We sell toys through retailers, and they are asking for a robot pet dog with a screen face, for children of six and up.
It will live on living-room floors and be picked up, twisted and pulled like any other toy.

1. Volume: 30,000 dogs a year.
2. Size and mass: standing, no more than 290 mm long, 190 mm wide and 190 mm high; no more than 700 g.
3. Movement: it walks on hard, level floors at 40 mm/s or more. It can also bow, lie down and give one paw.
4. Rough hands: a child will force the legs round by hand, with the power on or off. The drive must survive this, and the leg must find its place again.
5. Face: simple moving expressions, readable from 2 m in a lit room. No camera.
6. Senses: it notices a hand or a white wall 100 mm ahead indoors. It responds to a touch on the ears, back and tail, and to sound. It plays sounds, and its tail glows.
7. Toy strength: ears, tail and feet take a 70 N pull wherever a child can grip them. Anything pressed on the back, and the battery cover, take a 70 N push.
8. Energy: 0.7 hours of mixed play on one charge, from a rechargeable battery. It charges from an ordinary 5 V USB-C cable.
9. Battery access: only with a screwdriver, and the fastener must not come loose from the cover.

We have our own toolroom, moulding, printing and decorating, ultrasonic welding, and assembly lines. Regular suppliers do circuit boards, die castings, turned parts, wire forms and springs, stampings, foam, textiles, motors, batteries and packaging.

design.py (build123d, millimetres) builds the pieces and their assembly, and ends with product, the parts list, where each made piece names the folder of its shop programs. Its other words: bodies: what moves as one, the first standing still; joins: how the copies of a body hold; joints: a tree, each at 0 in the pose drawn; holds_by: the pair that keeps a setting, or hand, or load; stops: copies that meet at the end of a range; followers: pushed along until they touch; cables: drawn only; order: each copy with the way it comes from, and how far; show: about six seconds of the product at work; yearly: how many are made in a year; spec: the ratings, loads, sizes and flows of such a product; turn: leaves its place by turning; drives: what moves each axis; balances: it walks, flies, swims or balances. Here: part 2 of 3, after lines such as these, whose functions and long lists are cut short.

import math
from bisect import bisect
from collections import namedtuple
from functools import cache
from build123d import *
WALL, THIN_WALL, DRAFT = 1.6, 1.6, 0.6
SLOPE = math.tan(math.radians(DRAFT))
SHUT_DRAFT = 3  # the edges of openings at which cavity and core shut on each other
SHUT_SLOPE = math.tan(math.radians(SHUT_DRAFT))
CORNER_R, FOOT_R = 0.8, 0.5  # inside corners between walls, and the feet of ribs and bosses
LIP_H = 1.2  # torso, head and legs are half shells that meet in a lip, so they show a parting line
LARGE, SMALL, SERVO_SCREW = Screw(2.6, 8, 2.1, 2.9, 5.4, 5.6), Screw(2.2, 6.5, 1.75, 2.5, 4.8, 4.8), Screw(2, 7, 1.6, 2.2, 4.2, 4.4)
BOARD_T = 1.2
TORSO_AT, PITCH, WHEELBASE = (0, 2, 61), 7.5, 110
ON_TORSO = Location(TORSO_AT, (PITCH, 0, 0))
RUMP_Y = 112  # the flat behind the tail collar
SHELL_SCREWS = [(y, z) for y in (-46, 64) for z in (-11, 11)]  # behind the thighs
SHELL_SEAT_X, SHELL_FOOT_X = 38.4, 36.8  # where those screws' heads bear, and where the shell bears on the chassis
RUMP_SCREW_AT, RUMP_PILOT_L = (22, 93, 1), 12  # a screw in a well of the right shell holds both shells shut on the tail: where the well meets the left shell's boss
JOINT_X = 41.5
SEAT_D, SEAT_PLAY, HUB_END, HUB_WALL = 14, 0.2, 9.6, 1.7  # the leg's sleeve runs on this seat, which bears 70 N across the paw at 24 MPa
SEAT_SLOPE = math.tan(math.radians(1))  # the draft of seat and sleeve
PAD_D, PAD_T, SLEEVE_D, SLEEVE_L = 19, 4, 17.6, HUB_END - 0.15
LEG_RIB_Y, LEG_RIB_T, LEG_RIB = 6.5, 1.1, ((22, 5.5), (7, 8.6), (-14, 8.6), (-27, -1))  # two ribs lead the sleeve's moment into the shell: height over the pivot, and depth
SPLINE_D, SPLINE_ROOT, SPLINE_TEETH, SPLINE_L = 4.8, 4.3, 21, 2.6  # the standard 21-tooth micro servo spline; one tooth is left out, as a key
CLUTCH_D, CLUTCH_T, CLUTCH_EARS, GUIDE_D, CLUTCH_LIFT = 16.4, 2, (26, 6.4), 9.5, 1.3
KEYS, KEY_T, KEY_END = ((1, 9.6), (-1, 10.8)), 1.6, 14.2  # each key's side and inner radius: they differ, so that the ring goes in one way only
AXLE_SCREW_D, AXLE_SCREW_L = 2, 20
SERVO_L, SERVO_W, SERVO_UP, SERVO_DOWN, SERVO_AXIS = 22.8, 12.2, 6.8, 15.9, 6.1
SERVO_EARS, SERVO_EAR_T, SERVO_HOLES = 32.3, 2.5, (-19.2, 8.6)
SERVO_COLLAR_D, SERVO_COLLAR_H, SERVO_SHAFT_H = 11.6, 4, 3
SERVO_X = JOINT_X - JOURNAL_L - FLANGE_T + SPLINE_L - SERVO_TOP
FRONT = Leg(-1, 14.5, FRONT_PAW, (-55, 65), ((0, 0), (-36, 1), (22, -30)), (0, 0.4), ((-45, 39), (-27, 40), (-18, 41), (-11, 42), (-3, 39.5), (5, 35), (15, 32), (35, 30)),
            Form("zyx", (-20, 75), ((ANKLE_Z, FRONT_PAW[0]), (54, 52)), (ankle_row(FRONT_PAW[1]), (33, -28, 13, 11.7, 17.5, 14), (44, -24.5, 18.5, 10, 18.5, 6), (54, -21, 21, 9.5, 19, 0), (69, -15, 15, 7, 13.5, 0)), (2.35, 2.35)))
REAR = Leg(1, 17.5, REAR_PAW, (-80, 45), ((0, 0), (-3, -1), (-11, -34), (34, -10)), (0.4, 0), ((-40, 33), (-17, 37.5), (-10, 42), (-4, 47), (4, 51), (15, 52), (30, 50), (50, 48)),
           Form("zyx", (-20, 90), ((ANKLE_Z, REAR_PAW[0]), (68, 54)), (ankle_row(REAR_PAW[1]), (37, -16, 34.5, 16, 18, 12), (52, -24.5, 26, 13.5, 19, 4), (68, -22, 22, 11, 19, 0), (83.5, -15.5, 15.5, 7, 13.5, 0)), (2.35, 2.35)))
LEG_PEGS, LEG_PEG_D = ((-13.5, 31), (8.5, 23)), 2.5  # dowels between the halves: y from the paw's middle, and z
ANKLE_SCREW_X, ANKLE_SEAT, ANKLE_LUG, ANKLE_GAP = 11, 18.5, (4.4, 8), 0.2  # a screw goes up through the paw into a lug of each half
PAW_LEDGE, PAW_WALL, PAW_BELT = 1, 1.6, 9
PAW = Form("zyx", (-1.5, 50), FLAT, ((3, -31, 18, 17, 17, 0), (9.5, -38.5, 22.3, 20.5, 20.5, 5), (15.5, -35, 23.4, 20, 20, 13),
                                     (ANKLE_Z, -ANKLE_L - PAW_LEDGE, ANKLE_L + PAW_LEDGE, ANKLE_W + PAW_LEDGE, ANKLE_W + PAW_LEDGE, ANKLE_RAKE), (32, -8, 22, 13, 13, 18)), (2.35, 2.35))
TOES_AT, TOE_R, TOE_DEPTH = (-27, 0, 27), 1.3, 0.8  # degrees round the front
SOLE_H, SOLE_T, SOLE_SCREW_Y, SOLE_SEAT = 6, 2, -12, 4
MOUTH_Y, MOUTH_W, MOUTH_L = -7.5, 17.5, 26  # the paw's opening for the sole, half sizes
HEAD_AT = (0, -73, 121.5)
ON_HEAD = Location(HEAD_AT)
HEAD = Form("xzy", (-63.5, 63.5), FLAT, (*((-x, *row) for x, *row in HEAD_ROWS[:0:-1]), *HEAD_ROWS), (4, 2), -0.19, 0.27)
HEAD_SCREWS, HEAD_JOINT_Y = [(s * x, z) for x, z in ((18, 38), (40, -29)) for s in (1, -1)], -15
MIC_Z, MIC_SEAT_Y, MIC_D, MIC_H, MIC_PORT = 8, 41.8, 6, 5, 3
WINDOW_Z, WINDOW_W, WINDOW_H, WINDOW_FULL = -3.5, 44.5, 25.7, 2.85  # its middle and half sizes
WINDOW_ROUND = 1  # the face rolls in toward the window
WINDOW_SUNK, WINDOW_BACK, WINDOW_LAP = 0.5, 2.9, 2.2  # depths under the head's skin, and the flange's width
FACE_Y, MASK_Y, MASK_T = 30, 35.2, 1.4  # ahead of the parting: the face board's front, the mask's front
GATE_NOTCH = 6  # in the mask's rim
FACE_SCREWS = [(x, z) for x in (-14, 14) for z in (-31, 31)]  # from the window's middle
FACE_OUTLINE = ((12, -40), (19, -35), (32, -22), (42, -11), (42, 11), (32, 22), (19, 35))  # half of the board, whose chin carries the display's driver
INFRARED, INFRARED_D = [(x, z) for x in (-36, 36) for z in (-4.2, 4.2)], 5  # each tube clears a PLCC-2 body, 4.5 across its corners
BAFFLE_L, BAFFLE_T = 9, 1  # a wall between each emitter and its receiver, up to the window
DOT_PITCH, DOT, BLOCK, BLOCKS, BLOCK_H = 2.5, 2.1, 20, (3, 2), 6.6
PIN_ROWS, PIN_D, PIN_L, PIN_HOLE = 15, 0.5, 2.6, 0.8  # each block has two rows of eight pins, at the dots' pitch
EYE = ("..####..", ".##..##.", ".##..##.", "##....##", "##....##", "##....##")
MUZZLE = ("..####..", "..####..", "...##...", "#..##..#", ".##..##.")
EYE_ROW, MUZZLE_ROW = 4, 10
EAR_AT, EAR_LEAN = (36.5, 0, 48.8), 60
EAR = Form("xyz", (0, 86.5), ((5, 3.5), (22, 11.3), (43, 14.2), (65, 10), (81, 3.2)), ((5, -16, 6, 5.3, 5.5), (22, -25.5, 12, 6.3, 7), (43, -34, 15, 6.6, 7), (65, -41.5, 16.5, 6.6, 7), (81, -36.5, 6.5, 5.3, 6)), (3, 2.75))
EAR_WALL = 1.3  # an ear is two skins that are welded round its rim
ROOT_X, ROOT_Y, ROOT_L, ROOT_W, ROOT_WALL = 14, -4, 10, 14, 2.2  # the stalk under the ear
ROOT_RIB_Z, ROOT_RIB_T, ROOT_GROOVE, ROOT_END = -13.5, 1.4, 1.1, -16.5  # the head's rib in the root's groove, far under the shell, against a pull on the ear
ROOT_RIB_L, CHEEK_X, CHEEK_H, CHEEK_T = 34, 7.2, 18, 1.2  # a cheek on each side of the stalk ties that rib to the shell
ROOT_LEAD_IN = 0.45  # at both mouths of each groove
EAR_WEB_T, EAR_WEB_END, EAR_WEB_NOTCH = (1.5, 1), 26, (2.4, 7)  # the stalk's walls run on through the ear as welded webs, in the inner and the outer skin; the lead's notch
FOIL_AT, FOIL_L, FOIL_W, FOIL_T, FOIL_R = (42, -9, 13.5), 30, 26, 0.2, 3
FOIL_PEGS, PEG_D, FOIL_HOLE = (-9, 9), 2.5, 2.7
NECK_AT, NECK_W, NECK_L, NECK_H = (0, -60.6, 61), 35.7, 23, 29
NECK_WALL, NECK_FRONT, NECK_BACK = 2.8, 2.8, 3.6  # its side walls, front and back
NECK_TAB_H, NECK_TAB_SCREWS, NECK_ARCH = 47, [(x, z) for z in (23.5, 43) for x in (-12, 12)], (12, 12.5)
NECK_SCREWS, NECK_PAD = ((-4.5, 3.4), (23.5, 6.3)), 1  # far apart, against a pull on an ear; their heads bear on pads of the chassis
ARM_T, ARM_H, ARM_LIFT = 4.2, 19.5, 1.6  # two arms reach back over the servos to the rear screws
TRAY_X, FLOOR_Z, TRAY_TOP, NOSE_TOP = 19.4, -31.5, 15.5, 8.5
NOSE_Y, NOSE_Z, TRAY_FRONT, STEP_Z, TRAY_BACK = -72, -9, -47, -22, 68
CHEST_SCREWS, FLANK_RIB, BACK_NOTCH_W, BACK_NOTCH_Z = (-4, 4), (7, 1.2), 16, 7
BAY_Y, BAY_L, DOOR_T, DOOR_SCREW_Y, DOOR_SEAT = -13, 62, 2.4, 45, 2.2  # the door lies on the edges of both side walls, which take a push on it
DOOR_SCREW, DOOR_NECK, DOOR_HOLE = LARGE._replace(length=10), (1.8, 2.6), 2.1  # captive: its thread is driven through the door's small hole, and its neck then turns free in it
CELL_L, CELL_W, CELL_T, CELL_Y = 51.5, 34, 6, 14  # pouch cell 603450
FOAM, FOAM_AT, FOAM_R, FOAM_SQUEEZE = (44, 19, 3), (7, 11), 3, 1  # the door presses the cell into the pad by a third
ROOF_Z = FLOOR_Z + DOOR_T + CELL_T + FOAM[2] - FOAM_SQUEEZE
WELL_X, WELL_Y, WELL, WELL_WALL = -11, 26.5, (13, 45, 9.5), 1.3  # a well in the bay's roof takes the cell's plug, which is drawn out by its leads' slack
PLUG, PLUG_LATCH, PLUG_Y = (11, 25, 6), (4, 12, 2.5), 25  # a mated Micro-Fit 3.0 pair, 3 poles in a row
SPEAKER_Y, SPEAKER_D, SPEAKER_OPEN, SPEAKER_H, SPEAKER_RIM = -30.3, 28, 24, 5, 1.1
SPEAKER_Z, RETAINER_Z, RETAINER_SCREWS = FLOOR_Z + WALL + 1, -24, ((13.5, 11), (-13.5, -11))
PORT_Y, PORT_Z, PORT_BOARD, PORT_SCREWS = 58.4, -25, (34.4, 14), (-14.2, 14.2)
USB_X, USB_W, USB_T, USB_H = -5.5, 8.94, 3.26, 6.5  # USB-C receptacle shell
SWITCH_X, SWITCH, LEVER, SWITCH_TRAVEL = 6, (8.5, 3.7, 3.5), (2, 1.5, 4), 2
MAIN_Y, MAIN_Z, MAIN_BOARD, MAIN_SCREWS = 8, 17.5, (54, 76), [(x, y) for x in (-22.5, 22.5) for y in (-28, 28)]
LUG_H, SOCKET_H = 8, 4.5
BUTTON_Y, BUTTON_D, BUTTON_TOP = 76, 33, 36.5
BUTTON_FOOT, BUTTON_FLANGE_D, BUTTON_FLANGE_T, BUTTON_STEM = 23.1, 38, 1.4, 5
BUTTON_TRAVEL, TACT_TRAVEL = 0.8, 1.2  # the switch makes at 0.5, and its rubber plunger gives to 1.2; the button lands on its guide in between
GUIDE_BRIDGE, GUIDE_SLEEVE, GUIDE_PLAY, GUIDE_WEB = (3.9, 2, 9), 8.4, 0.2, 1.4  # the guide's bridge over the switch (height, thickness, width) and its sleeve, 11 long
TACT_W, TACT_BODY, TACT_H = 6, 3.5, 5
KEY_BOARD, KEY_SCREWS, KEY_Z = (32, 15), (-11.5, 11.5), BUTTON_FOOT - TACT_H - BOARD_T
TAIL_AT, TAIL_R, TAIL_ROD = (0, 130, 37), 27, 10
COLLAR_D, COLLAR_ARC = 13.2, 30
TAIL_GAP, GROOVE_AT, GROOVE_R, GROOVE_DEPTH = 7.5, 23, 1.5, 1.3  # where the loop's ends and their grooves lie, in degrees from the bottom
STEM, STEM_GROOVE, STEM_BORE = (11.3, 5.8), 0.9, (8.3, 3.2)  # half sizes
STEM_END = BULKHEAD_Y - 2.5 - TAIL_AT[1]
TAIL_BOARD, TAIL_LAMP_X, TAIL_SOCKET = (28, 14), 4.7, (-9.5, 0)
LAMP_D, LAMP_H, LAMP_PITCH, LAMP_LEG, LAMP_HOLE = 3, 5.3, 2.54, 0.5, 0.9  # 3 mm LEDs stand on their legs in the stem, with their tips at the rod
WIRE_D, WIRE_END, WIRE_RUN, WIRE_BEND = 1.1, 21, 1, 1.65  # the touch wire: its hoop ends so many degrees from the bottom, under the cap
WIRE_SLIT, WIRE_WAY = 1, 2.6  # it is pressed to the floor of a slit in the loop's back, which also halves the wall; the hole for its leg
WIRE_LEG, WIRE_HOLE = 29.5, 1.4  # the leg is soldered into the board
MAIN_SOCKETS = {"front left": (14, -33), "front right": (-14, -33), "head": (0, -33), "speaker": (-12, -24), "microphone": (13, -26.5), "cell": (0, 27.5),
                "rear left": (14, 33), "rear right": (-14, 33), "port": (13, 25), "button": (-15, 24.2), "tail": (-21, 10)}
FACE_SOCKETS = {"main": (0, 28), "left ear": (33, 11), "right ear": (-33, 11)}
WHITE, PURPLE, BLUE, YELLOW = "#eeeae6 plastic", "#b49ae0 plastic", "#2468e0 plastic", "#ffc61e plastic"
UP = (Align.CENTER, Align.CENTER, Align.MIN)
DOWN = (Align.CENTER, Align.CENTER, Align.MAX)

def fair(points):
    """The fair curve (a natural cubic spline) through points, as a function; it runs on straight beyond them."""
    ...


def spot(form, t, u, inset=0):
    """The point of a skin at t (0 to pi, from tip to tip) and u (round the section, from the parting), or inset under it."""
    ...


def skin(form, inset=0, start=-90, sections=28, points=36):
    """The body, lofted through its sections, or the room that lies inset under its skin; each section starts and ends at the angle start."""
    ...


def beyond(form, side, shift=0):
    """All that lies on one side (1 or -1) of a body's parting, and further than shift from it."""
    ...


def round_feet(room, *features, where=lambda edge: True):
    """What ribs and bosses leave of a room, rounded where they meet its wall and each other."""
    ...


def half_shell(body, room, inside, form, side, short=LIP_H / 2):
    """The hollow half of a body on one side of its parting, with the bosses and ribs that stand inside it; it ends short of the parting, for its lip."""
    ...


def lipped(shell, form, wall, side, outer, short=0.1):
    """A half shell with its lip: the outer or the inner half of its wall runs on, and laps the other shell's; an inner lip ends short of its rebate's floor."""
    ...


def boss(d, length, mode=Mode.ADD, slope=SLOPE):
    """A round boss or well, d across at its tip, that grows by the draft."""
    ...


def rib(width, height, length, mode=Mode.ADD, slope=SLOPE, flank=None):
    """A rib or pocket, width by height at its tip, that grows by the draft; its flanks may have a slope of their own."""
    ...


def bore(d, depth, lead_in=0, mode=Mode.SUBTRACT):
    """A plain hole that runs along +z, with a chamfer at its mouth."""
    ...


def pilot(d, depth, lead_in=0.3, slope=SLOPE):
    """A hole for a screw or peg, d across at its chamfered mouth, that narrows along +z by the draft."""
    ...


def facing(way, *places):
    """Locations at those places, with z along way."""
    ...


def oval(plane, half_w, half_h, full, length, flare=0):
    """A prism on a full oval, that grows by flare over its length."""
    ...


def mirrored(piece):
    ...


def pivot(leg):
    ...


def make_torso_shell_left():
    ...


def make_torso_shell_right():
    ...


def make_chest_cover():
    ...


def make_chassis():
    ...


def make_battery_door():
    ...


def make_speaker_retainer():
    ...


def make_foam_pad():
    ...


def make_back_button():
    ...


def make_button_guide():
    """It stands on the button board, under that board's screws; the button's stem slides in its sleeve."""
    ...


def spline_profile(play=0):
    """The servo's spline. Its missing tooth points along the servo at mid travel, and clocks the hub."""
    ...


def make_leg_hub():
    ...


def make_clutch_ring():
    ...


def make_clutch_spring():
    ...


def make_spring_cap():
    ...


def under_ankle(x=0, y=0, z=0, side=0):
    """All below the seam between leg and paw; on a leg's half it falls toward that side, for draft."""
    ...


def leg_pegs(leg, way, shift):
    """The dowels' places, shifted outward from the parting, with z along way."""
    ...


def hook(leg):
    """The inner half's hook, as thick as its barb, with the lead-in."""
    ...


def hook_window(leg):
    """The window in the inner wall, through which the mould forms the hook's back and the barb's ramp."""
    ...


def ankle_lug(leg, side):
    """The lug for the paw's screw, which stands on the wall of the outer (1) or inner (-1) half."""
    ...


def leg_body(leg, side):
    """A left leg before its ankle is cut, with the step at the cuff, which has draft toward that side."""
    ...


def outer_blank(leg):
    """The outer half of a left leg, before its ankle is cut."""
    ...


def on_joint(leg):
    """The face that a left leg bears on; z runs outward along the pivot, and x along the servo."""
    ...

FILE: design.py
def leg_sleeve(leg):
    """The sleeve that turns on the hub, with its ribs and the keys for the clutch ring."""
    depth, key_top = max(x for _, x in LEG_RIB), HUB_END + CLUTCH_T + CLUTCH_LIFT + 0.7
    with BuildPart() as sleeve:
        with Locations(*(Plane((JOINT_X + depth, side * LEG_RIB_Y, pivot(leg).Z), x_dir=(0, 1, 0), z_dir=(-1, 0, 0)) for side in (1, -1))):
            rib(LEG_RIB_T, 60, depth + 1)
        with BuildSketch(Plane.XZ):
            Polygon(*((JOINT_X + x, pivot(leg).Z + z) for z, x in ((LEG_RIB[0][0], -1), *LEG_RIB)), align=None)
        extrude(amount=2 * LEG_RIB_Y, both=True, mode=Mode.INTERSECT)
        for side, radius in KEYS:
            with Locations(on_joint(leg).location * Pos(side * (radius + KEY_END) / 2, 0, key_top) * Rot(180, 0, 0)):
                rib(KEY_END - radius, KEY_T - 0.05, key_top)
            chamfer(sleeve.edges(Select.LAST).group_by(Axis.X)[-1], 0.4)
        with Locations(on_joint(leg).location * Pos(0, 0, depth) * Rot(180, 0, 0)):
            rib(2 * KEY_END - 1, LEG_RIB_T, depth)
        with Locations(on_joint(leg).location * Pos(0, 0, SLEEVE_L) * Rot(180, 0, 0)):
            boss(SLEEVE_D, SLEEVE_L, slope=SEAT_SLOPE)
    return sleeve.part


@cache
def inner_blank(leg):
    """The inner half of a left leg, before its ankle and the hook's window are cut."""
    with BuildPart() as inside:
        add([ankle_lug(leg, -1), hook(leg), leg_sleeve(leg)])
        with Locations(*leg_pegs(leg, -1, 6)):
            Cone(LEG_PEG_D / 2 - 0.35, LEG_PEG_D / 2 - 0.02, 0.5, align=UP)
            with Locations((0, 0, 0.5)):
                boss(LEG_PEG_D - 0.04, 4.5)
            with Locations((0, 0, 5)):
                boss(LEG_PEG_D + 0.8, 22)
    with BuildPart() as shell:
        add(half_shell(leg_body(leg, -1), skin(leg.form, WALL, 90), inside.part, leg.form, -1))
        with Locations(on_joint(leg)):  # the pad bears on the hub's shoulder
            boss(PAD_D, PAD_T)
            pilot(SEAT_D + SEAT_PLAY, HUB_END, slope=SEAT_SLOPE)
    return lipped(shell.part, leg.form, WALL, -1, outer=False, short=0.35)


@cache
def leg_half(leg, side):
    """The outer (1) or inner (-1) half of a left leg."""
    with BuildPart() as half:
        add(outer_blank(leg) if side > 0 else inner_blank(leg))
        add(under_ankle(*leg.paw, ANKLE_GAP, side), mode=Mode.SUBTRACT)
        if side < 0:
            add(hook_window(leg), mode=Mode.SUBTRACT)
    return half.part


def make_front_leg_outer_left():
    return leg_half(FRONT, 1)


def make_front_leg_outer_right():
    return mirrored(leg_half(FRONT, 1))


def make_front_leg_inner_left():
    return leg_half(FRONT, -1)


def make_front_leg_inner_right():
    return mirrored(leg_half(FRONT, -1))


def make_rear_leg_outer_left():
    return leg_half(REAR, 1)


def make_rear_leg_outer_right():
    return mirrored(leg_half(REAR, 1))


def make_rear_leg_inner_left():
    return leg_half(REAR, -1)


def make_rear_leg_inner_right():
    return mirrored(leg_half(REAR, -1))


@cache
def paw_body():
    """Paw and sole as one, with the grooves between the toes."""
    with BuildPart() as grooves:
        for angle in TOES_AT:
            depths = ((0.55, -0.5), (0.66, 0.6), (0.78, 1), (0.9, 1), (1.02, 0.8), (1.1, 0.4), (1.19, -0.5))
            path = Edge.make_spline([spot(PAW, t, math.radians(180 + angle), share * TOE_DEPTH - TOE_R) for t, share in depths])
            add(Solid.sweep(Face(Wire.make_circle(TOE_R, Plane(path @ 0, z_dir=path % 0))), path))
    with BuildPart() as body:
        add(skin(PAW))
        add(under_ankle(), mode=Mode.INTERSECT)
        add(grooves.part, mode=Mode.SUBTRACT)
    return body.part


def mouth(grow, z, length):
    """The paw's opening, from z upward."""
    return oval(Plane((0, MOUTH_Y, z)), MOUTH_W + grow, MOUTH_L + grow, PAW.full[0], length, -length * SLOPE)


def make_paw():
    with BuildPart() as toes:
        with Locations((0, MOUTH_Y, PAW_BELT)):
            Box(60, 80, 50, align=UP)
        add(skin(PAW, PAW_WALL), mode=Mode.SUBTRACT)
    with BuildPart() as room:
        add(mouth(0, SOLE_H - 1, 30))
        add(toes.part, mode=Mode.SUBTRACT)
        add(under_ankle(z=-WALL), mode=Mode.INTERSECT)
        fillet(room.edges(Select.NEW), CORNER_R)
        with Locations((0, SOLE_SCREW_Y, SOLE_H - 1)):
            boss(LARGE.boss, 25, Mode.SUBTRACT)
        fillet(room.edges(Select.NEW).sort_by(Axis.Z)[-1], FOOT_R)
    with BuildPart() as paw:
        add(paw_body())
        split(bisect_by=Plane.XY.offset(SOLE_H))
        add(room.part, mode=Mode.SUBTRACT)
        with Locations(*facing((0, 0, -1), *((s * ANKLE_SCREW_X, 0, ANKLE_SEAT) for s in (1, -1)))):  # seats for the leg's lugs
            boss(SMALL.well + 2.4, 5)
            bore(SMALL.clear, 3)
            with Locations((0, 0, THIN_WALL)):
                boss(SMALL.well - 0.2, 6, Mode.SUBTRACT)
        with Locations((0, SOLE_SCREW_Y, SOLE_H)):
            pilot(LARGE.pilot, 12)
    return paw.part


def make_sole():
    with BuildPart() as sole:
        add(paw_body())
        Box(60, 100, SOLE_H, align=UP, mode=Mode.INTERSECT)
        add(mouth(-0.1, SOLE_H - 0.2, 1.6))  # a rim locates it in the paw
        add(oval(Plane((0, MOUTH_Y + 1, SOLE_T)), MOUTH_W - 4, MOUTH_L - 5.5, PAW.full[0], SOLE_H, 2.2), mode=Mode.SUBTRACT)
        with Locations(*facing((0, 0, -1), (0, SOLE_SCREW_Y, SOLE_H))):
            boss(LARGE.well + 3.4, SOLE_H - 1)
            bore(LARGE.clear, SOLE_H)
            with Locations((0, 0, SOLE_H - SOLE_SEAT)):
                boss(LARGE.well, SOLE_H, Mode.SUBTRACT)
    return sole.part


# Head


def on_face(ahead):
    """The plane through the window's middle, so far ahead of the head's parting; z points forward."""
    return Plane((0, -ahead, WINDOW_Z), x_dir=(1, 0, 0), z_dir=(0, -1, 0))


def window_prism(grow, ahead=25, length=30, flare=0):
    return oval(on_face(ahead), WINDOW_W + grow, WINDOW_H + grow, WINDOW_FULL, length, flare)


def on_ear(side):
    return Location((side * EAR_AT[0], EAR_AT[1], EAR_AT[2]), (0, side * EAR_LEAN, 0))


@cache
def ear_sockets():
    """The ribs that hold the ears' roots, and the notches for the roots in them and in the shell."""
    with BuildPart() as ribs:
        for way in (1, -1):
            with Locations(on_ear(1) * Plane((0, 0, 0), x_dir=(1, 0, 0), z_dir=(0, way, 0)).location):
                with Locations((ROOT_X + CHEEK_X + (CHEEK_T - ROOT_RIB_L) / 2, -way * ROOT_RIB_Z)):
                    rib(ROOT_RIB_L, ROOT_RIB_T - 0.1, 40)
                with Locations(*((ROOT_X + s * CHEEK_X, -way * (ROOT_RIB_Z + CHEEK_H / 2)) for s in (1, -1))):
                    rib(CHEEK_T, CHEEK_H, 40)
        mirror(about=Plane.YZ)
    with BuildPart() as notches:
        for z, high, less, draft in ((ROOT_RIB_Z, 3, ROOT_GROOVE, DRAFT), (0, 12.4, 0, SHUT_DRAFT)):
            for way in (1, -1):
                depth = ROOT_W / 2 + way * ROOT_Y + 0.02
                flare = 2 * depth * (math.tan(math.radians(draft)) - SLOPE)  # a notch holds the root at its closed end
                with BuildSketch(Plane(on_ear(1) * Plane.XZ.location)):
                    with Locations((ROOT_X, z)):
                        Rectangle(ROOT_L - 2 * less + 0.5 + flare, high + flare)
                extrude(amount=depth, dir=(0, way, 0), taper=draft)
        mirror(about=Plane.YZ)
    return ribs.part, notches.part


@cache
def head_front_blank():
    """The front half of the head, before the ears' notches are cut."""
    with BuildPart() as inside:
        add(ear_sockets()[0])
        for (x, z), depth in zip(HEAD_SCREWS, (12, 12, 19, 19)):
            with Locations(*facing((0, -1, 0), (x, HEAD_JOINT_Y, z))):
                boss(LARGE.boss, 35)
                pilot(LARGE.pilot, depth)
        for x, z in FACE_SCREWS:
            with Locations(on_face(FACE_Y + MASK_T).location * Pos(x, z)):
                boss(SMALL.boss, 20)
                pilot(SMALL.pilot, 5.9 if z > 0 else 11)
    with BuildPart() as shell:
        add(half_shell(skin(HEAD, 0, 90), round_feet(skin(HEAD, WALL, 90), inside.part), None, HEAD, -1))
        add(window_prism(0, flare=30 * SLOPE), mode=Mode.SUBTRACT)
        fillet(shell.edges().sort_by(lambda edge: edge.bounding_box().min.Y)[0], WINDOW_ROUND)
    return lipped(shell.part, HEAD, WALL, -1, outer=True)


def make_head_front():
    with BuildPart() as shell:
        add(head_front_blank())
        add(ear_sockets()[1], mode=Mode.SUBTRACT)
    return shell.part


def neck_notch():
    """The way for the neck through the head's rear half."""
    with BuildPart() as notch:
        with BuildSketch(Plane.XZ.offset(5)):
            with Locations((0, -63.3)):
                Rectangle(NECK_W + 3.2, 50)
        extrude(amount=HEAD_AT[1] - NECK_AT[1] - NECK_L / 2 - 6.5, taper=SHUT_DRAFT)
    return notch.part


@cache
def head_rear_blank():
    """The rear half of the head, before the notches for the ears and the neck are cut."""
    floors = facing((0, 1, 0), *((x, HEAD_JOINT_Y, z) for x, z in HEAD_SCREWS))
    mic_seat = facing((0, 1, 0), (0, MIC_SEAT_Y - MIC_H, MIC_Z))
    with BuildPart() as inside:
        with Locations(*floors):  # the wells reach into the front half
            boss(LARGE.well + 2.8, 70)
        for (x, z), depth in zip(NECK_TAB_SCREWS, (7.6, 7.6, 16, 16)):
            with Locations(*facing((0, 1, 0), Vector(NECK_AT) + Vector(x, NECK_L / 2 - z * SLOPE + 0.03, z) - Vector(HEAD_AT))):
                boss(LARGE.boss, 30)
                pilot(LARGE.pilot, depth)
        with Locations(*mic_seat):
            boss(MIC_D + 2.6, 15)
            bore(MIC_D + 0.1, MIC_H, 0.4)  # hot melt seals the capsule in
    with BuildPart() as holes:
        with Locations(*floors):
            bore(LARGE.clear, 3, mode=Mode.ADD)
            with Locations((0, 0, THIN_WALL)):
                boss(LARGE.well, 70)
        with Locations(*mic_seat):
            bore(MIC_PORT, 15, mode=Mode.ADD)
    with BuildPart() as room:
        add(skin(HEAD, WALL))
        split(bisect_by=Plane.XZ.offset(-LIP_H / 4), keep=Keep.BOTTOM)
    with BuildPart() as shell:
        add(half_shell(skin(HEAD), round_feet(room.part, ear_sockets()[0], where=lambda edge: edge.bounding_box().max.Y > LIP_H), inside.part, HEAD, 1))
        add(holes.part, mode=Mode.SUBTRACT)
    return lipped(shell.part, HEAD, WALL, 1, outer=False)


def make_head_rear():
    with BuildPart() as shell:
        add(head_rear_blank())
        add([ear_sockets()[1], neck_notch()], mode=Mode.SUBTRACT)
    return shell.part


@cache
def window_blank():
    """The window's front and its flange, solid behind."""
    with BuildPart() as flange:
        add(skin(HEAD, WALL + 0.03, 90))
        add(window_prism(WINDOW_LAP), mode=Mode.INTERSECT)
    with BuildPart() as blank:
        add(skin(HEAD, WINDOW_SUNK, 90))
        add(window_prism(-0.05), mode=Mode.INTERSECT)
        add(flange.part)
    return blank.part


def make_face_window():
    with BuildPart() as window:
        add(window_blank())
        add(skin(HEAD, WINDOW_BACK, 90), mode=Mode.SUBTRACT)
    return window.part


def make_face_mask():
    plate = MASK_Y - 0.6
    with BuildPart() as pocket:
        add(window_prism(WINDOW_LAP - 1.6, plate, 15, 15 * SLOPE))
        with Locations(*(on_face(plate + 15).location * Location((x, 0), (180, 0, 0)) for x, z in INFRARED if z > 0)):  # baffles keep the window's glare from the receivers
            rib(BAFFLE_L, BAFFLE_T, 15, Mode.SUBTRACT)
        fillet(pocket.faces().sort_by(Axis.Y)[-1].edges(), CORNER_R)
    with BuildPart() as mask:
        add(window_prism(WINDOW_LAP, FACE_Y, 20, -20 * SLOPE))  # its rim presses the window's flange against the shell
        add(skin(HEAD, WINDOW_BACK + 0.03, 90), mode=Mode.INTERSECT)
        add(window_prism(WINDOW_LAP - 1.4, FACE_Y - 1, plate - MASK_T - FACE_Y + 1, -0.1), mode=Mode.SUBTRACT)
        with Locations(on_face(plate).location * Pos(WINDOW_W + WINDOW_LAP, 0)):  # the rim is notched round the scar of the window's gate
            rib(GATE_NOTCH, GATE_NOTCH, 6, Mode.SUBTRACT)
        with BuildSketch(on_face(FACE_Y)):
            for x, z in FACE_SCREWS:
                with Locations((x, z - math.copysign(0.6, z))):
                    RectangleRounded(6, 7.2, 1.5)
            with Locations(*FACE_SCREWS):
                Circle(SMALL.clear / 2, mode=Mode.SUBTRACT)
        extrude(amount=MASK_T)
        with Locations(on_face(FACE_Y + 0.1)):  # tubes keep the display's light and each other's from the infrared pairs
            with Locations(*INFRARED):
                boss(INFRARED_D + 2.2, MASK_Y - FACE_Y - 1.5)
                pilot(INFRARED_D, 6, 0.1)
        fillet(mask.faces().filter_by(Plane.XZ).sort_by(SortBy.AREA)[-1].edges(), FOOT_R)
        with BuildSketch(on_face(FACE_Y)):
            Rectangle(*(n * BLOCK + 0.4 for n in BLOCKS))
        extrude(amount=8, mode=Mode.SUBTRACT)
        add(pocket.part, mode=Mode.SUBTRACT)
    return mask.part


def make_neck():
    seats = [(side, (side * NECK_W / 2, y, z)) for side in (1, -1) for y, z in NECK_SCREWS]
    with BuildPart() as neck:
        with BuildSketch():
            RectangleRounded(NECK_W, NECK_L, 3)
        extrude(amount=NECK_TAB_H, taper=DRAFT)
        add(neck_arms())
        with Locations((0, (NECK_FRONT - NECK_BACK) / 2, -1)):
            rib(NECK_W - 2 * NECK_WALL, NECK_L - NECK_FRONT - NECK_BACK, NECK_TAB_H + 2, Mode.SUBTRACT)
        with BuildSketch(Plane.YZ):  # the sides slope down to the front wall, over which the driver reaches the upper screws
            Polygon((3, NECK_TAB_H + 1), (-NECK_L, NECK_TAB_H + 1), (-NECK_L, NECK_H), (NECK_FRONT + 0.3 - NECK_L / 2, NECK_H), align=None)
        extrude(amount=NECK_W, both=True, mode=Mode.SUBTRACT)
        for side, (x, y, z) in seats:
            with Locations(Plane((x - side * 4.1, y, z + LARGE.boss / 2), x_dir=(1, 0, 0), z_dir=(0, 0, -1))):
                rib(7.7, LARGE.boss, z + LARGE.boss / 2)
            with Locations(*facing((-side, 0, 0), (x, y, z))):
                pilot(LARGE.pilot, 6.8)
        with Locations(*facing((0, -1, 0), *((x, NECK_L / 2, z) for x, z in NECK_TAB_SCREWS))):
            bore(LARGE.clear, NECK_BACK)
        with Locations(*facing((0, 1, 0), *((x, -NECK_L / 2, z) for x, z in NECK_TAB_SCREWS[:2]))):  # ways for the lower screws and the driver
            bore(LARGE.well - 0.2, NECK_FRONT)
        add(under_neck(), mode=Mode.SUBTRACT)
    return neck.part


def neck_arms():
    y, z = NECK_SCREWS[1]
    end = y + LARGE.boss / 2 + 0.6
    with BuildPart() as arms:
        with BuildSketch():
            with Locations(*((side * (NECK_W - ARM_T) / 2, end / 2) for side in (1, -1))):
                Rectangle(ARM_T, end)
        extrude(amount=ARM_H, taper=DRAFT)
        with BuildSketch(Plane.YZ) as above:  # they fall toward their ends, from a round at the back wall
            root = NECK_L / 2 - 0.4
            Polygon((root, ARM_H + 3), (root, ARM_H - 3), (end + 1, z + LARGE.boss / 2), (end + 1, ARM_H + 3), align=None)
            fillet(above.vertices().group_by(Axis.X)[0].sort_by(Axis.Y)[0], 6)
        extrude(amount=NECK_W, both=True, mode=Mode.SUBTRACT)
    return arms.part


def under_neck():
    """The arch under the neck's back wall, where the leads leave, and the step under its arms."""
    with BuildPart() as room:
        with Locations(Plane((0, NECK_L / 2 - 1, NECK_ARCH[1]), x_dir=(1, 0, 0), z_dir=(0, 0, -1))):
            rib(NECK_ARCH[0], 2 * NECK_BACK, NECK_ARCH[1] + 1, slope=SHUT_SLOPE)
        with Locations(Plane((0, NECK_L / 2 + 7, ARM_LIFT), x_dir=(1, 0, 0), z_dir=(0, 0, -1))):
            rib(NECK_W + 4, 22, ARM_LIFT + 1, slope=SHUT_SLOPE)
    return room.part


def foil_pegs(z):
    return [Vector(FOIL_AT) + Vector(x, 0, z) for x in FOIL_PEGS]


def ear_room(side):
    """The room inside the outer (1) or inner (-1) skin, with the webs that tie the stalk to both skins."""
    thick, z, way = EAR_WEB_T[side > 0], 8.5 - 10.5 * side, (0, 0, side)
    with BuildPart() as webs:
        for s in (1, -1):
            with Locations(Plane((EAR_WEB_END / 2, ROOT_Y + s * (ROOT_W - ROOT_WALL) / 2, z), x_dir=(1, 0, 0), z_dir=way)):
                rib(EAR_WEB_END, thick - 0.2, 24)
            with Locations(Plane((ROOT_X + s * (ROOT_L - ROOT_WALL) / 2, ROOT_Y, z), x_dir=(1, 0, 0), z_dir=way)):
                rib(thick - 0.2, 50, 24)

    def is_foot(edge):
        """In the inner skin, the stalk's bore and the two small pockets at the upper end have no room for a round."""
        x, y, z = edge @ 0.5
        cramped = abs(x - ROOT_X) < (ROOT_L - ROOT_WALL) / 2 if abs(y - ROOT_Y) < (ROOT_W - ROOT_WALL) / 2 else x < ROOT_X - (ROOT_L - ROOT_WALL) / 2
        return side * (z - fair(EAR.parting)(x)) > -0.2 and (side > 0 or not cramped)

    with BuildPart() as room:
        add(round_feet((skin(EAR, EAR_WALL, -90 * side) & beyond(EAR, side, -0.3)).solid(), webs.part, where=is_foot))
        if side < 0:
            with Locations((ROOT_X + ROOT_L / 2 - 1, ROOT_Y, EAR_WEB_NOTCH[1])):
                rib(4, EAR_WEB_NOTCH[0], 10)
    return room.part


@cache
def make_ear_outer_left():
    with BuildPart() as sockets:
        with Locations(*foil_pegs(FOIL_T)):
            boss(PEG_D + 2.4, 10)
            pilot(PEG_D + 0.25, 4)
    with BuildPart() as ear:
        add(half_shell(skin(EAR), ear_room(1), sockets.part, EAR, 1, 0))
    return ear.part


@cache
def make_ear_inner_left():
    with BuildPart() as pegs:
        with Locations(*facing((0, 0, -1), *foil_pegs(0))):
            boss(PEG_D + 1.4, 10)
        with Locations(*foil_pegs(0)):
            Cylinder(PEG_D / 2, 3, align=UP)
        chamfer(pegs.edges().group_by(Axis.Z)[-1], 0.3)
    with BuildPart() as root:  # a hollow stalk; the head's rib lies in its grooves
        with BuildSketch(Plane.XY.offset(6)):
            with Locations((ROOT_X, ROOT_Y)):
                RectangleRounded(ROOT_L + 0.1, ROOT_W + 0.1, 2)
        extrude(amount=ROOT_END - 6, taper=DRAFT)
        half = ROOT_RIB_T / 2 + 0.1
        upper = ((-ROOT_W / 2 - 0.1, half + ROOT_LEAD_IN), (2.5 - ROOT_W / 2, half), (ROOT_W / 2 - 2.5, half), (ROOT_W / 2 + 0.1, half + ROOT_LEAD_IN))
        for s in (1, -1):
            with BuildSketch(Plane.YZ.offset(ROOT_X + s * (ROOT_L / 2 - ROOT_GROOVE))):
                with Locations((ROOT_Y, ROOT_RIB_Z)):
                    Polygon(*((y, -z) for y, z in upper), *upper[::-1], align=None)
            extrude(amount=2 * s, mode=Mode.SUBTRACT)
    with BuildPart() as body:
        add(skin(EAR, 0, 90))
        add(root.part)
        fillet(body.edges(Select.NEW), CORNER_R)
    with BuildPart() as ear:
        add(half_shell(body.part, ear_room(-1), pegs.part, EAR, -1, 0))
        with BuildSketch(Plane((ROOT_X, ROOT_Y, ROOT_END))):
            RectangleRounded(ROOT_L - 2 * ROOT_WALL - 0.5, ROOT_W - 2 * ROOT_WALL - 0.1, CORNER_R)
        extrude(amount=7.8 - ROOT_END, taper=-DRAFT, mode=Mode.SUBTRACT)
    return ear.part


def make_ear_outer_right():
    return mirrored(make_ear_outer_left())


def make_ear_inner_right():
    return mirrored(make_ear_inner_left())


def make_touch_foil():
    with BuildPart() as foil:
        with BuildSketch():
            RectangleRounded(FOIL_L, FOIL_W, FOIL_R)
            with Locations(*((x, 0) for x in FOIL_PEGS)):
                Circle(FOIL_HOLE / 2, mode=Mode.SUBTRACT)
        extrude(amount=FOIL_T)
    return foil.part


# Tail


def tail_arc(d, first, last):
    """A length of round rod along the loop, between two angles from its bottom."""
    with BuildPart() as arc:
        with BuildSketch(Plane.YZ):
            with Locations((0, -TAIL_R)):
                Circle(d / 2)
        revolve(axis=Axis.Y, revolution_arc=last - first)
    return arc.part.rotate(Axis.Y, first)


def tail_rod(play, first, last):
    """The rod with the groove near each end that the collar grips."""
    with BuildPart() as rod:
        add(tail_arc(TAIL_ROD + play, first, last))
        with Locations(*(Rot(0, angle, 0) * Pos(0, 0, -TAIL_R) * Rot(0, 90, 0) for angle in (GROOVE_AT, -GROOVE_AT))):
            Torus(TAIL_ROD / 2 + GROOVE_R - GROOVE_DEPTH, GROOVE_R - play / 2, mode=Mode.SUBTRACT)
    return rod.part


def collar_half(side):
    """The front (-1) or rear (1) half of the sleeve round the loop's ends."""
    reach = 2 * TAIL_R * math.tan(math.radians(COLLAR_ARC))
    with BuildPart() as sleeve:
        with BuildSketch(Plane.XZ):
            Polygon((0, 0), (-reach, -2 * TAIL_R), (reach, -2 * TAIL_R), align=None)
        extrude(amount=-side * COLLAR_D, taper=2 * DRAFT)
        add(tail_arc(COLLAR_D, -COLLAR_ARC - 2, COLLAR_ARC + 2), mode=Mode.INTERSECT)
    return sleeve.part


def wire_corner(side, run):
    """The point so far beyond the left (1) or right (-1) end of the wire's hoop."""
    return (Rot(0, -side * WIRE_END, 0) * Pos(-side * run, 0, -TAIL_R)).position


def wire_hole():
    """Where the wire's leg passes the tail board."""
    leg = wire_corner(1, WIRE_RUN + WIRE_BEND)
    return leg.X, -leg.Z - TAIL_R


def make_tail_wire():
    with BuildPart() as wire:
        with BuildLine() as path:
            ThreePointArc(wire_corner(1, 0), (0, 0, TAIL_R), wire_corner(-1, 0))
            run = Line(wire_corner(1, 0), wire_corner(1, WIRE_RUN))
            bend = TangentArc(run @ 1, wire_corner(1, WIRE_RUN + WIRE_BEND) - Vector(0, WIRE_BEND, 0), tangent=run % 1)
            Line(bend @ 1, bend @ 1 - Vector(0, WIRE_LEG, 0))
        with BuildSketch(Plane(path.wire() @ 0, z_dir=path.wire() % 0)):
            Circle(WIRE_D / 2)
        sweep(path=path.wire())
    return wire.part


def loop_blank():
    return tail_rod(0, TAIL_GAP, 360 - TAIL_GAP)


def loop_mitres():
    """What is cut off behind the loop's ends: the faces at 45 degrees mirror each lamp's light along the rod."""
    with BuildPart() as mitres:
        with BuildSketch(Plane.XY.offset(-TAIL_R)):
            Polygon((0, -TAIL_LAMP_X), (TAIL_LAMP_X + 6, 6), (-TAIL_LAMP_X - 6, 6), align=None)
        extrude(amount=TAIL_ROD, both=True)
    return mitres.part

def wire_slit():
    """The slit for the touch wire, and the hole for its leg."""
    with BuildPart() as slit:
        with BuildSketch(Plane.YZ):
            with Locations((0, -TAIL_R)):
                floor, mouth = WIRE_SLIT / 2, WIRE_SLIT / 2 + TAIL_ROD * SLOPE
                Polygon((-WIRE_D / 2, -floor), (TAIL_ROD, -mouth), (TAIL_ROD, mouth), (-WIRE_D / 2, floor), align=None)
        revolve(axis=Axis.Y, revolution_arc=360 - 2 * WIRE_END + 5)
    with BuildPart() as way:
        add(slit.part.rotate(Axis.Y, WIRE_END - 1))
        with Locations(*facing((0, 1, 0), wire_corner(1, WIRE_RUN + WIRE_BEND - 0.7) - Vector(0, TAIL_ROD / 2 + 0.5, 0))):
            boss(WIRE_WAY, 1.5 * TAIL_ROD)
    return way.part


def make_tail_loop():
    with BuildPart() as loop:
        add(loop_blank())
        add([loop_mitres(), wire_slit()], mode=Mode.SUBTRACT)
    return loop.part


def make_tail_collar():
    with BuildPart() as collar:
        add(collar_half(-1))
        add(oval(Plane((0, STEM_END, -TAIL_R), x_dir=(1, 0, 0), z_dir=(0, 1, 0)), *STEM, 2, -STEM_END - 1, 0.55))
        with BuildSketch(Plane.XZ.offset(TAIL_AT[1] - RUMP_Y - 0.05)):  # the torso shells close into this groove
            with Locations((0, -TAIL_R)):
                Ellipse(*(size + 1 for size in STEM))
                Ellipse(*(size - STEM_GROOVE for size in STEM), mode=Mode.SUBTRACT)
        extrude(amount=WALL + 0.25, mode=Mode.SUBTRACT)
        add(tail_rod(0.1, -COLLAR_ARC - 2, COLLAR_ARC + 2), mode=Mode.SUBTRACT)
        add(oval(Plane((0, STEM_END - 1, -TAIL_R), x_dir=(1, 0, 0), z_dir=(0, 1, 0)), *STEM_BORE, 2, -STEM_END + 2, 0.65), mode=Mode.SUBTRACT)
    return collar.part


def make_tail_cap():
    with BuildPart() as cap:
        add(collar_half(1))
        add(tail_rod(0.1, -COLLAR_ARC - 2, COLLAR_ARC + 2), mode=Mode.SUBTRACT)
        with Locations(*facing((0, 1, 0), (0, STEM_END, -TAIL_R))):  # its boss reaches through the collar to the board
            boss(LARGE.boss - 0.4, TAIL_ROD / 2 + 0.6 - STEM_END)
            pilot(LARGE.pilot, 14)
    return cap.part


# Circuit boards


def board(size, holes, d=SMALL.clear):
    with BuildPart() as plate:
        with BuildSketch():
            RectangleRounded(*size, 2)
            with Locations(*holes):
                Circle(d / 2, mode=Mode.SUBTRACT)
        extrude(amount=BOARD_T)
    return plate.part


def make_main_board():
    return board(MAIN_BOARD, MAIN_SCREWS)


def make_port_board():
    return board(PORT_BOARD, [(x, 0) for x in PORT_SCREWS])


def make_button_board():
    return board(KEY_BOARD, [(x, 0) for x in KEY_SCREWS])


def make_tail_board():
    with BuildPart() as plate:
        add(board(TAIL_BOARD, [(0, 0)], LARGE.clear))
        with Locations(wire_hole()):
            bore(WIRE_HOLE, BOARD_T)
        with Locations(*((side * TAIL_LAMP_X, s * LAMP_PITCH / 2) for side in (1, -1) for s in (1, -1))):
            bore(LAMP_HOLE, BOARD_T)
    return plate.part


def face_outline():
    return [*FACE_OUTLINE, *((-x, y) for x, y in FACE_OUTLINE[::-1])]


def block_pins():
    """For each block of the display, from the upper left, the places of its pins 1 to 16, which run anticlockwise from the lower left."""
    row = [(k - 3.5) * DOT_PITCH for k in range(8)]
    pins = [*((x, -PIN_ROWS / 2) for x in row), *((x, PIN_ROWS / 2) for x in row[::-1])]
    return [[((across - (BLOCKS[0] - 1) / 2) * BLOCK + x, ((BLOCKS[1] - 1) / 2 - down) * BLOCK + y) for x, y in pins] for down in range(BLOCKS[1]) for across in range(BLOCKS[0])]


def make_face_board():
    with BuildPart() as plate:
        with BuildSketch():
            Polygon(*face_outline(), align=None)
            with Locations(*FACE_SCREWS):
                Circle(SMALL.clear / 2, mode=Mode.SUBTRACT)
            with Locations(*sum(block_pins(), [])):
                Circle(PIN_HOLE / 2, mode=Mode.SUBTRACT)
        extrude(amount=BOARD_T)
    return plate.part


# Bought parts


def make_screw(screw):
    """A pan-head screw for plastics."""
    with BuildPart() as part:
        Cylinder(0.95 * screw.d, 0.8 * screw.d, align=UP)
        fillet(part.edges().group_by(Axis.Z)[-1], 0.35 * screw.d)
        with Locations((0, 0, 0.8 * screw.d)):
            Box(screw.d, 0.25 * screw.d, 0.8 * screw.d, mode=Mode.SUBTRACT)
            Box(0.25 * screw.d, screw.d, 0.8 * screw.d, mode=Mode.SUBTRACT)
        Cylinder(screw.d / 2, screw.length - 0.8 * screw.d, align=DOWN)
        with Locations((0, 0, -screw.length)):
            Cone(0.1 * screw.d, screw.d / 2, 0.8 * screw.d, align=UP)
    return part.part


def make_door_screw():
    with BuildPart() as part:
        add(make_screw(DOOR_SCREW))
        with BuildSketch():
            Circle(DOOR_SCREW.d)
            Circle(DOOR_NECK[0] / 2, mode=Mode.SUBTRACT)
        extrude(amount=-DOOR_NECK[1], mode=Mode.SUBTRACT)
    return part.part


def make_axle_screw():
    with BuildPart() as part:
        Cylinder(AXLE_SCREW_D, 1.6, align=UP)
        fillet(part.edges().group_by(Axis.Z)[-1], 0.8)
        Cylinder(AXLE_SCREW_D / 2, AXLE_SCREW_L, align=DOWN)
    return part.part


def make_servo_case():
    middle = SERVO_AXIS - SERVO_L / 2
    with BuildPart() as case:
        with Locations((middle, 0, -SERVO_DOWN)):
            Box(SERVO_L, SERVO_W, SERVO_UP + SERVO_DOWN, align=UP)
        fillet(case.edges().filter_by(Axis.Z), 0.6)
        with BuildSketch():
            with Locations((middle, 0)):
                RectangleRounded(SERVO_EARS, SERVO_W, 1)
            with Locations(*((x, 0) for x in SERVO_HOLES)):
                Circle(SERVO_SCREW.clear / 2, mode=Mode.SUBTRACT)
        extrude(amount=SERVO_EAR_T)
        with BuildSketch(Plane.XY.offset(SERVO_UP)):
            Circle(SERVO_COLLAR_D / 2)
            with Locations((-6.6, 0)):
                Circle(2.8)
        extrude(amount=SERVO_COLLAR_H)
        with Locations((0, 0, SERVO_UP + 1)):
            bore(SPLINE_D + 0.1, SERVO_COLLAR_H)
    return case.part


def make_servo_output():
    with BuildPart() as output:
        extrude(spline_profile(), SPLINE_L, dir=(0, 0, -1))
        with Locations((0, 0, -SPLINE_L)):
            Cylinder(SPLINE_D / 2, SERVO_SHAFT_H - SPLINE_L + SERVO_COLLAR_H - 1.05, align=DOWN)
        Cylinder(AXLE_SCREW_D / 2, 5, align=DOWN, mode=Mode.SUBTRACT)
    return output.part


def make_cell():
    with BuildPart() as cell:
        with Locations((0, -2.25, 0)):
            Box(CELL_W, CELL_L - 4.5, CELL_T, align=UP)
        fillet(cell.edges().filter_by(Axis.Y), 1.8)
        with Locations((0, CELL_L / 2 - 2.25, CELL_T / 2)):  # the protection board, under tape
            Box(CELL_W - 1.5, 4.5, 3.6)
    return cell.part


def make_cell_plug():
    with BuildPart() as plug:
        Box(*PLUG, align=DOWN)
        with Locations((0, 0, -PLUG[2])):
            Box(*PLUG_LATCH, align=DOWN)
    return plug.part


def make_speaker():
    with BuildPart() as speaker:
        with BuildSketch(Plane.XZ):
            Polygon((0, 1.2), (4.5, 2), (SPEAKER_OPEN / 2, 0.5), (SPEAKER_OPEN / 2, 0), (SPEAKER_D / 2, 0), (SPEAKER_D / 2, SPEAKER_RIM), (11.7, SPEAKER_RIM), (11.4, 3.1), (6.75, 3.1), (6.75, SPEAKER_H), (0, SPEAKER_H), align=None)
        revolve(axis=Axis.Z)
        with Locations((0, -8.9, 3.1)):  # the terminals
            Box(5, 3.6, 0.7, align=UP)
    return speaker.part


def make_microphone():
    with BuildPart() as capsule:
        Cylinder(MIC_D / 2, MIC_H, align=UP)
        chamfer(capsule.edges().group_by(Axis.Z)[-1], 0.4)
        with Locations((0, 0, MIC_H - 0.8)):
            bore(3, 1)
    return capsule.part


def lit_dots():
    """The middles of the dots that shine in the happy face."""
    columns, rows = (round(n * BLOCK / DOT_PITCH) for n in BLOCKS)
    fields = ((EYE, 0, EYE_ROW), (EYE, columns - 8, EYE_ROW), (MUZZLE, columns // 2 - 4, MUZZLE_ROW))
    return [((left + i - (columns - 1) / 2) * DOT_PITCH, ((rows - 1) / 2 - top - k) * DOT_PITCH) for lines, left, top in fields for k, line in enumerate(lines) for i, dot in enumerate(line) if dot == "#"]


def make_dot_matrix():
    with BuildPart() as matrix:
        Box(*(n * BLOCK for n in BLOCKS), BLOCK_H, align=UP)
        with Locations(*sum(block_pins(), [])):
            Cylinder(PIN_D / 2, PIN_L, align=DOWN)
    return matrix.part


def make_lit_dots():
    with BuildPart() as dots:
        with Locations(*lit_dots()):
            Box(DOT, DOT, 0.3, align=UP)
    return dots.part


def make_tail_lamp():
    """From the board's back, up to the rod."""
    tip = BOARD_T - STEM_END - TAIL_ROD / 2 - 0.15
    with BuildPart() as lamp:
        with Locations((0, 0, tip)):
            Cylinder(LAMP_D / 2, LAMP_H, align=DOWN)
        fillet(lamp.edges().group_by(Axis.Z)[-1], LAMP_D / 2 - 0.2)
        with Locations(*((0, s * LAMP_PITCH / 2, -1) for s in (1, -1))):
            Box(LAMP_LEG, LAMP_LEG - 0.1, tip - LAMP_H + 1, align=UP)
    return lamp.part


def make_usb_socket():
    with BuildPart() as socket:
        with BuildSketch():
            SlotOverall(USB_W, USB_T)
        extrude(amount=USB_H)
        with BuildSketch(Plane.XY.offset(0.8)):  # the USB-C mouth, 8.34 x 2.56, round its tongue
            SlotOverall(8.34, 2.56)
            Rectangle(6.69, 0.7, mode=Mode.SUBTRACT)
        extrude(amount=USB_H, mode=Mode.SUBTRACT)
    return socket.part


def make_switch_body():
    with BuildPart() as body:
        Box(*SWITCH, align=UP)
        with Locations((0, 0, SWITCH[2] - 1)):
            Box(LEVER[0] + SWITCH_TRAVEL, LEVER[1] + 0.2, 1, align=UP, mode=Mode.SUBTRACT)
    return body.part


def make_switch_lever():
    with BuildPart() as lever:
        Box(LEVER[0], LEVER[1], LEVER[2] + 0.95, align=UP)
    return lever.part


def make_tact_body():
    with BuildPart() as body:
        Box(TACT_W, TACT_W, TACT_BODY, align=UP)
        with Locations((0, 0, TACT_BODY - 0.8 - TACT_TRAVEL)):
            bore(3.7, 3)
    return body.part


def make_tact_plunger():
    with BuildPart() as plunger:
        Cylinder(1.75, TACT_H - TACT_BODY + 0.8, align=DOWN)
        chamfer(plunger.edges().group_by(Axis.Z)[-1], 0.15)
    return plunger.part


# Places

CORNERS = {"front left": (FRONT, 1), "front right": (FRONT, -1), "rear left": (REAR, 1), "rear right": (REAR, -1)}
ON_HUBS = [Plane(pivot(leg) + Vector(side * JOINT_X, 0, 0), x_dir=(0, leg.end, 0), z_dir=(side, 0, 0)).location for leg, side in CORNERS.values()]
ON_SERVOS = [ON_TORSO * Plane((side * SERVO_X, leg.end * WHEELBASE / 2, 0), x_dir=(0, leg.end, 0), z_dir=(side, 0, 0)).location for leg, side in CORNERS.values()]
ON_PAWS = [Pos(side * leg.paw[0], pivot(leg).Y + leg.paw[1], 0) for leg, side in CORNERS.values()]
ON_FRONT, ON_REAR = Pos(0, pivot(FRONT).Y, 0), Pos(0, pivot(REAR).Y, 0)
ON_TAIL = ON_TORSO * Pos(TAIL_AT)
ON_MAIN = ON_TORSO * Pos(0, MAIN_Y, MAIN_Z)
ON_KEY = ON_TORSO * Pos(0, BUTTON_Y, KEY_Z)
ON_PORT = ON_TORSO * Pos(0, PORT_Y, PORT_Z + BOARD_T) * Rot(180, 0, 0)
ON_FACE = ON_HEAD * on_face(FACE_Y - BOARD_T).location
ON_TAIL_BOARD = ON_TAIL * Pos(0, STEM_END - BOARD_T, -TAIL_R) * Rot(-90, 0, 0)
ON_FOILS = [ON_HEAD * on_ear(side) * Pos(side * FOIL_AT[0], *FOIL_AT[1:]) for side in (1, -1)]
FLIP = Rot(180, 0, 0)

SCREWS = {  # the places of each set; a screw's shank points to -z
    "Shell screw": [ON_TORSO * at for side in (1, -1) for at in facing((side, 0, 0), *((side * SHELL_SEAT_X, y, z) for y, z in SHELL_SCREWS))],
    "Rump screw": [ON_TORSO * at * Pos(0, 0, THIN_WALL) for at in facing((-1, 0, 0), RUMP_SCREW_AT)],
    "Chest screw": [ON_TORSO * at for at in facing((0, 1, 0), *((0, NOSE_Y + WALL + 0.25, z) for z in CHEST_SCREWS))],
    "Neck screw": [Pos(NECK_AT) * at for side in (1, -1) for at in facing((side, 0, 0), *((side * (TRAY_X + NECK_PAD), y, z) for y, z in NECK_SCREWS))],
    "Nape screw": [Pos(NECK_AT) * at for at in facing((0, -1, 0), *((x, NECK_L / 2 - NECK_BACK + (z - 1.5) * SLOPE, z) for x, z in NECK_TAB_SCREWS))],
    "Head screw": [ON_HEAD * at for at in facing((0, 1, 0), *((x, HEAD_JOINT_Y + THIN_WALL, z) for x, z in HEAD_SCREWS))],
    "Sole screw": [at * Pos(0, SOLE_SCREW_Y, SOLE_SEAT) * FLIP for at in ON_PAWS],
    "Door screw": [ON_TORSO * Pos(0, DOOR_SCREW_Y, FLOOR_Z + DOOR_SEAT) * FLIP],
    "Tail screw": [ON_TAIL_BOARD * FLIP],
    "Ankle screw": [at * Pos(s * ANKLE_SCREW_X, 0, ANKLE_SEAT - THIN_WALL) * FLIP for at in ON_PAWS for s in (1, -1)],
    "Board screw": [*(ON_MAIN * Pos(x, y, BOARD_T) for x, y in MAIN_SCREWS), *(ON_PORT * Pos(x, 0, 0) * FLIP for x in PORT_SCREWS)],
    "Guide screw": [ON_KEY * Pos(x, 0, BOARD_T + sum(GUIDE_BRIDGE[:2])) for x in KEY_SCREWS],
    "Retainer screw": [ON_TORSO * Pos(x, SPEAKER_Y + y, RETAINER_Z + THIN_WALL) for x, y in RETAINER_SCREWS],
    "Face screw": [ON_FACE * Pos(x, z, 0) * FLIP for x, z in FACE_SCREWS],
    "Servo screw": [at * Pos(x, 0, SERVO_EAR_T) for at in ON_SERVOS for x in SERVO_HOLES],
}


# Words for the product's description


def copies(name, first, last):
    return [f"{name}-{n}" for n in range(first, last + 1)]


def way(place, x, y, z):
    """A direction given in a place's own axes."""
    return [round(v, 4) for v in (place * Pos(x, y, z)).position - place.position]


def at(place, *point):
    return [round(v, 2) for v in (place * Pos(*point)).position]


def put(names, direction, travel):
    return {"put": [names] if isinstance(names, str) else names, "from": list(direction), "travel": travel}


def drive_in(name, first, last):
    """Screws of one set that go in side by side."""
    return put(copies(name, first, last), way(SCREWS[name][first - 1], 0, 0, 1), 30)


def moulded(folder, material="ABS", finish=WHITE):
    return {"folder": folder, "material": material, "finish": finish}


def leg_shell(corner, half):
    end, side = corner.split()
    return f"{end.capitalize()} leg {half} {side}-1"


def leg_steps(n, corner):
    names = (leg_shell(corner, "inner"), f"Clutch ring-{n}", f"Clutch spring-{n}", f"Spring cap-{n}", f"Axle screw-{n}", leg_shell(corner, "outer"))
    return [*(put(name, (CORNERS[corner][1], 0, 0), 40) for name in names),
            put(f"Paw-{n}", (0, 0, -1), 20), drive_in("Ankle screw", 2 * n - 1, 2 * n), put(f"Sole-{n}", (0, 0, -1), 20), drive_in("Sole screw", n, n)]


def ear_steps(n, side):
    out = way(ON_FOILS[n - 1], 0, 0, 1)
    return {"group": f"ear {side}", "steps": [{"put": [f"Ear inner {side}-1"]}, put(f"Touch foil-{n}", out, 20), put(f"Ear outer {side}-1", out, 30)]}


def lead(d, colours, *stretches, row=(1, 0, 0)):
    """A flat lead with a core of each colour, through points; each stretch is given in the axes of its place. At its plug the cores lie side by side along row."""
    points = [(place * Pos(*p)).position for place, *route in stretches for p in route]
    heads = [((b - p).normalized() + (p - a).normalized()).normalized() for a, p, b in zip([points[0] * 2 - points[1], *points], points, [*points[1:], points[-1] * 2 - points[-2]])]
    rows = [Vector(*row)]
    for head in heads[::-1]:
        rows.insert(0, (rows[0] - head * rows[0].dot(head)).normalized())
    cores = colours.split()
    return [{"d": d, "finish": f"{colour} plastic", "through": [["frame", [round(v, 2) for v in p + row * d * (k - (len(cores) - 1) / 2)], [round(v, 3) for v in head]] for p, head, row in zip(points, heads, rows)]}
            for k, colour in enumerate(cores)]


def into(name, x, y):
    """The last stretch of a lead: from the way x, y it arches down into its socket on the main board."""
    sx, sy = MAIN_SOCKETS[name]
    return ON_MAIN, (sx + 4.5 * x, sy + 4.5 * y, BOARD_T + SOCKET_H + 4.5), (sx, sy, BOARD_T + SOCKET_H)


def level_into(name, entry):
    """The same, for a socket that lies flat."""
    (sx, sy), (x, y, z) = MAIN_SOCKETS[name], entry
    return ON_MAIN, *((sx + far * x, sy + far * y, BOARD_T + z) for far in (1 + 2 / math.hypot(x, y), 1))


def servo_lead(corner):
    leg, side = CORNERS[corner]
    x = SERVO_X - SERVO_DOWN
    route = ((x, -46, 0), (x - 3.6, -42.5, 0), (4.5, -36, 5), (6.5, -33, 14), (11, -33, 22)) if leg is FRONT else ((x, 58, 0), (x - 3.3, 57, 3.5), (7.5, 54, 10), (12.5, 51, 16), (14, 49.5, 23))
    return lead(0.9, "brown red orange", (ON_TORSO, *((side * a, b, c) for a, b, c in route)), into(corner, 0, leg.end))


def ear_lead(side, name):
    x, y = FACE_SOCKETS[name]
    ear = ((FOIL_AT[0] - FOIL_L / 2 + 2, ROOT_Y, FOIL_AT[2]), (ROOT_X + 4, ROOT_Y, 8.6), (ROOT_X, ROOT_Y, 2), (ROOT_X, ROOT_Y, ROOT_END - 3))
    return lead(0.9, "white", (ON_HEAD * on_ear(side), *((side * a, b, c) for a, b, c in ear)), (ON_FACE, (x * 0.85, y + 12, -18), (x, y, -10), (x, y, -SOCKET_H)))


if __name__ == "__main__":
    large, small, servo_screw, axle_screw = make_screw(LARGE), make_screw(SMALL), make_screw(SERVO_SCREW), make_axle_screw()
    long_large, long_small = make_screw(LARGE._replace(length=10)), make_screw(SMALL._replace(length=8))
    case, output, hub, ring, spring, cap = make_servo_case(), make_servo_output(), make_leg_hub(), make_clutch_ring(), make_clutch_spring(), make_spring_cap()
    paw, sole, foil = make_paw(), make_sole(), make_touch_foil()
    assembly = Compound(children=[
        ON_TORSO * make_chassis(),  # Chassis-1
        ON_TORSO * make_torso_shell_left(),  # Torso shell left-1
        ON_TORSO * make_torso_shell_right(),  # Torso shell right-1
        ON_TORSO * make_chest_cover(),  # Chest cover-1
        ON_TORSO * Pos(0, 0, FLOOR_Z) * make_battery_door(),  # Battery door-1
        ON_TORSO * Pos(0, CELL_Y, FLOOR_Z + DOOR_T) * make_cell(),  # Cell-1
        ON_TORSO * Pos(WELL_X, PLUG_Y, ROOF_Z + WELL[2]) * make_cell_plug(),  # Cell plug-1
        ON_TORSO * Pos(*FOAM_AT, ROOF_Z - FOAM[2]) * make_foam_pad(),  # Foam pad-1
        ON_TORSO * Pos(0, SPEAKER_Y, SPEAKER_Z) * make_speaker(),  # Speaker-1
        ON_TORSO * Pos(0, SPEAKER_Y, RETAINER_Z) * make_speaker_retainer(),  # Speaker retainer-1
        ON_MAIN * make_main_board(),  # Main board-1
        ON_PORT * make_port_board(),  # Port board-1
        ON_PORT * Pos(USB_X, 0, BOARD_T) * make_usb_socket(),  # USB socket-1
        ON_PORT * Pos(SWITCH_X, 0, BOARD_T) * make_switch_body(),  # Power switch-1
        ON_PORT * Pos(SWITCH_X - SWITCH_TRAVEL / 2, 0, BOARD_T + SWITCH[2] - 0.95) * make_switch_lever(),  # Power switch lever-1
        ON_KEY * make_button_board(),  # Button board-1
        ON_KEY * Pos(0, 0, BOARD_T) * make_tact_body(),  # Tactile switch-1
        ON_KEY * Pos(0, 0, BOARD_T + TACT_H) * make_tact_plunger(),  # Tactile switch plunger-1
        ON_TORSO * Pos(0, BUTTON_Y, BUTTON_FOOT) * make_back_button(),  # Back button-1
        ON_KEY * Pos(0, 0, BOARD_T) * make_button_guide(),  # Button guide-1
        ON_TAIL * make_tail_loop(),  # Tail loop-1
        ON_TAIL * make_tail_wire(),  # Tail wire-1
        ON_TAIL * make_tail_collar(),  # Tail collar-1
        ON_TAIL * make_tail_cap(),  # Tail cap-1
        ON_TAIL_BOARD * make_tail_board(),  # Tail board-1
        *[ON_TAIL_BOARD * Pos(side * TAIL_LAMP_X, 0, 0) * make_tail_lamp() for side in (1, -1)],  # Tail lamp
        Pos(NECK_AT) * make_neck(),  # Neck-1
        ON_HEAD * make_head_front(),  # Head front-1
        ON_HEAD * make_head_rear(),  # Head rear-1
        ON_HEAD * make_face_window(),  # Face window-1
        ON_HEAD * make_face_mask(),  # Face mask-1
        ON_FACE * make_face_board(),  # Face board-1
        ON_FACE * Pos(0, 0, BOARD_T) * make_dot_matrix(),  # Dot matrix-1
        ON_FACE * Pos(0, 0, BOARD_T + BLOCK_H) * make_lit_dots(),  # Lit dots-1
        ON_HEAD * facing((0, 1, 0), (0, MIC_SEAT_Y - MIC_H, MIC_Z))[0] * make_microphone(),  # Microphone-1
        ON_HEAD * on_ear(1) * make_ear_outer_left(),  # Ear outer left-1
        ON_HEAD * on_ear(1) * make_ear_inner_left(),  # Ear inner left-1
        ON_HEAD * on_ear(-1) * make_ear_outer_right(),  # Ear outer right-1
        ON_HEAD * on_ear(-1) * make_ear_inner_right(),  # Ear inner right-1
        *[at * foil for at in ON_FOILS],  # Touch foil
        *[at * case for at in ON_SERVOS],  # Servo
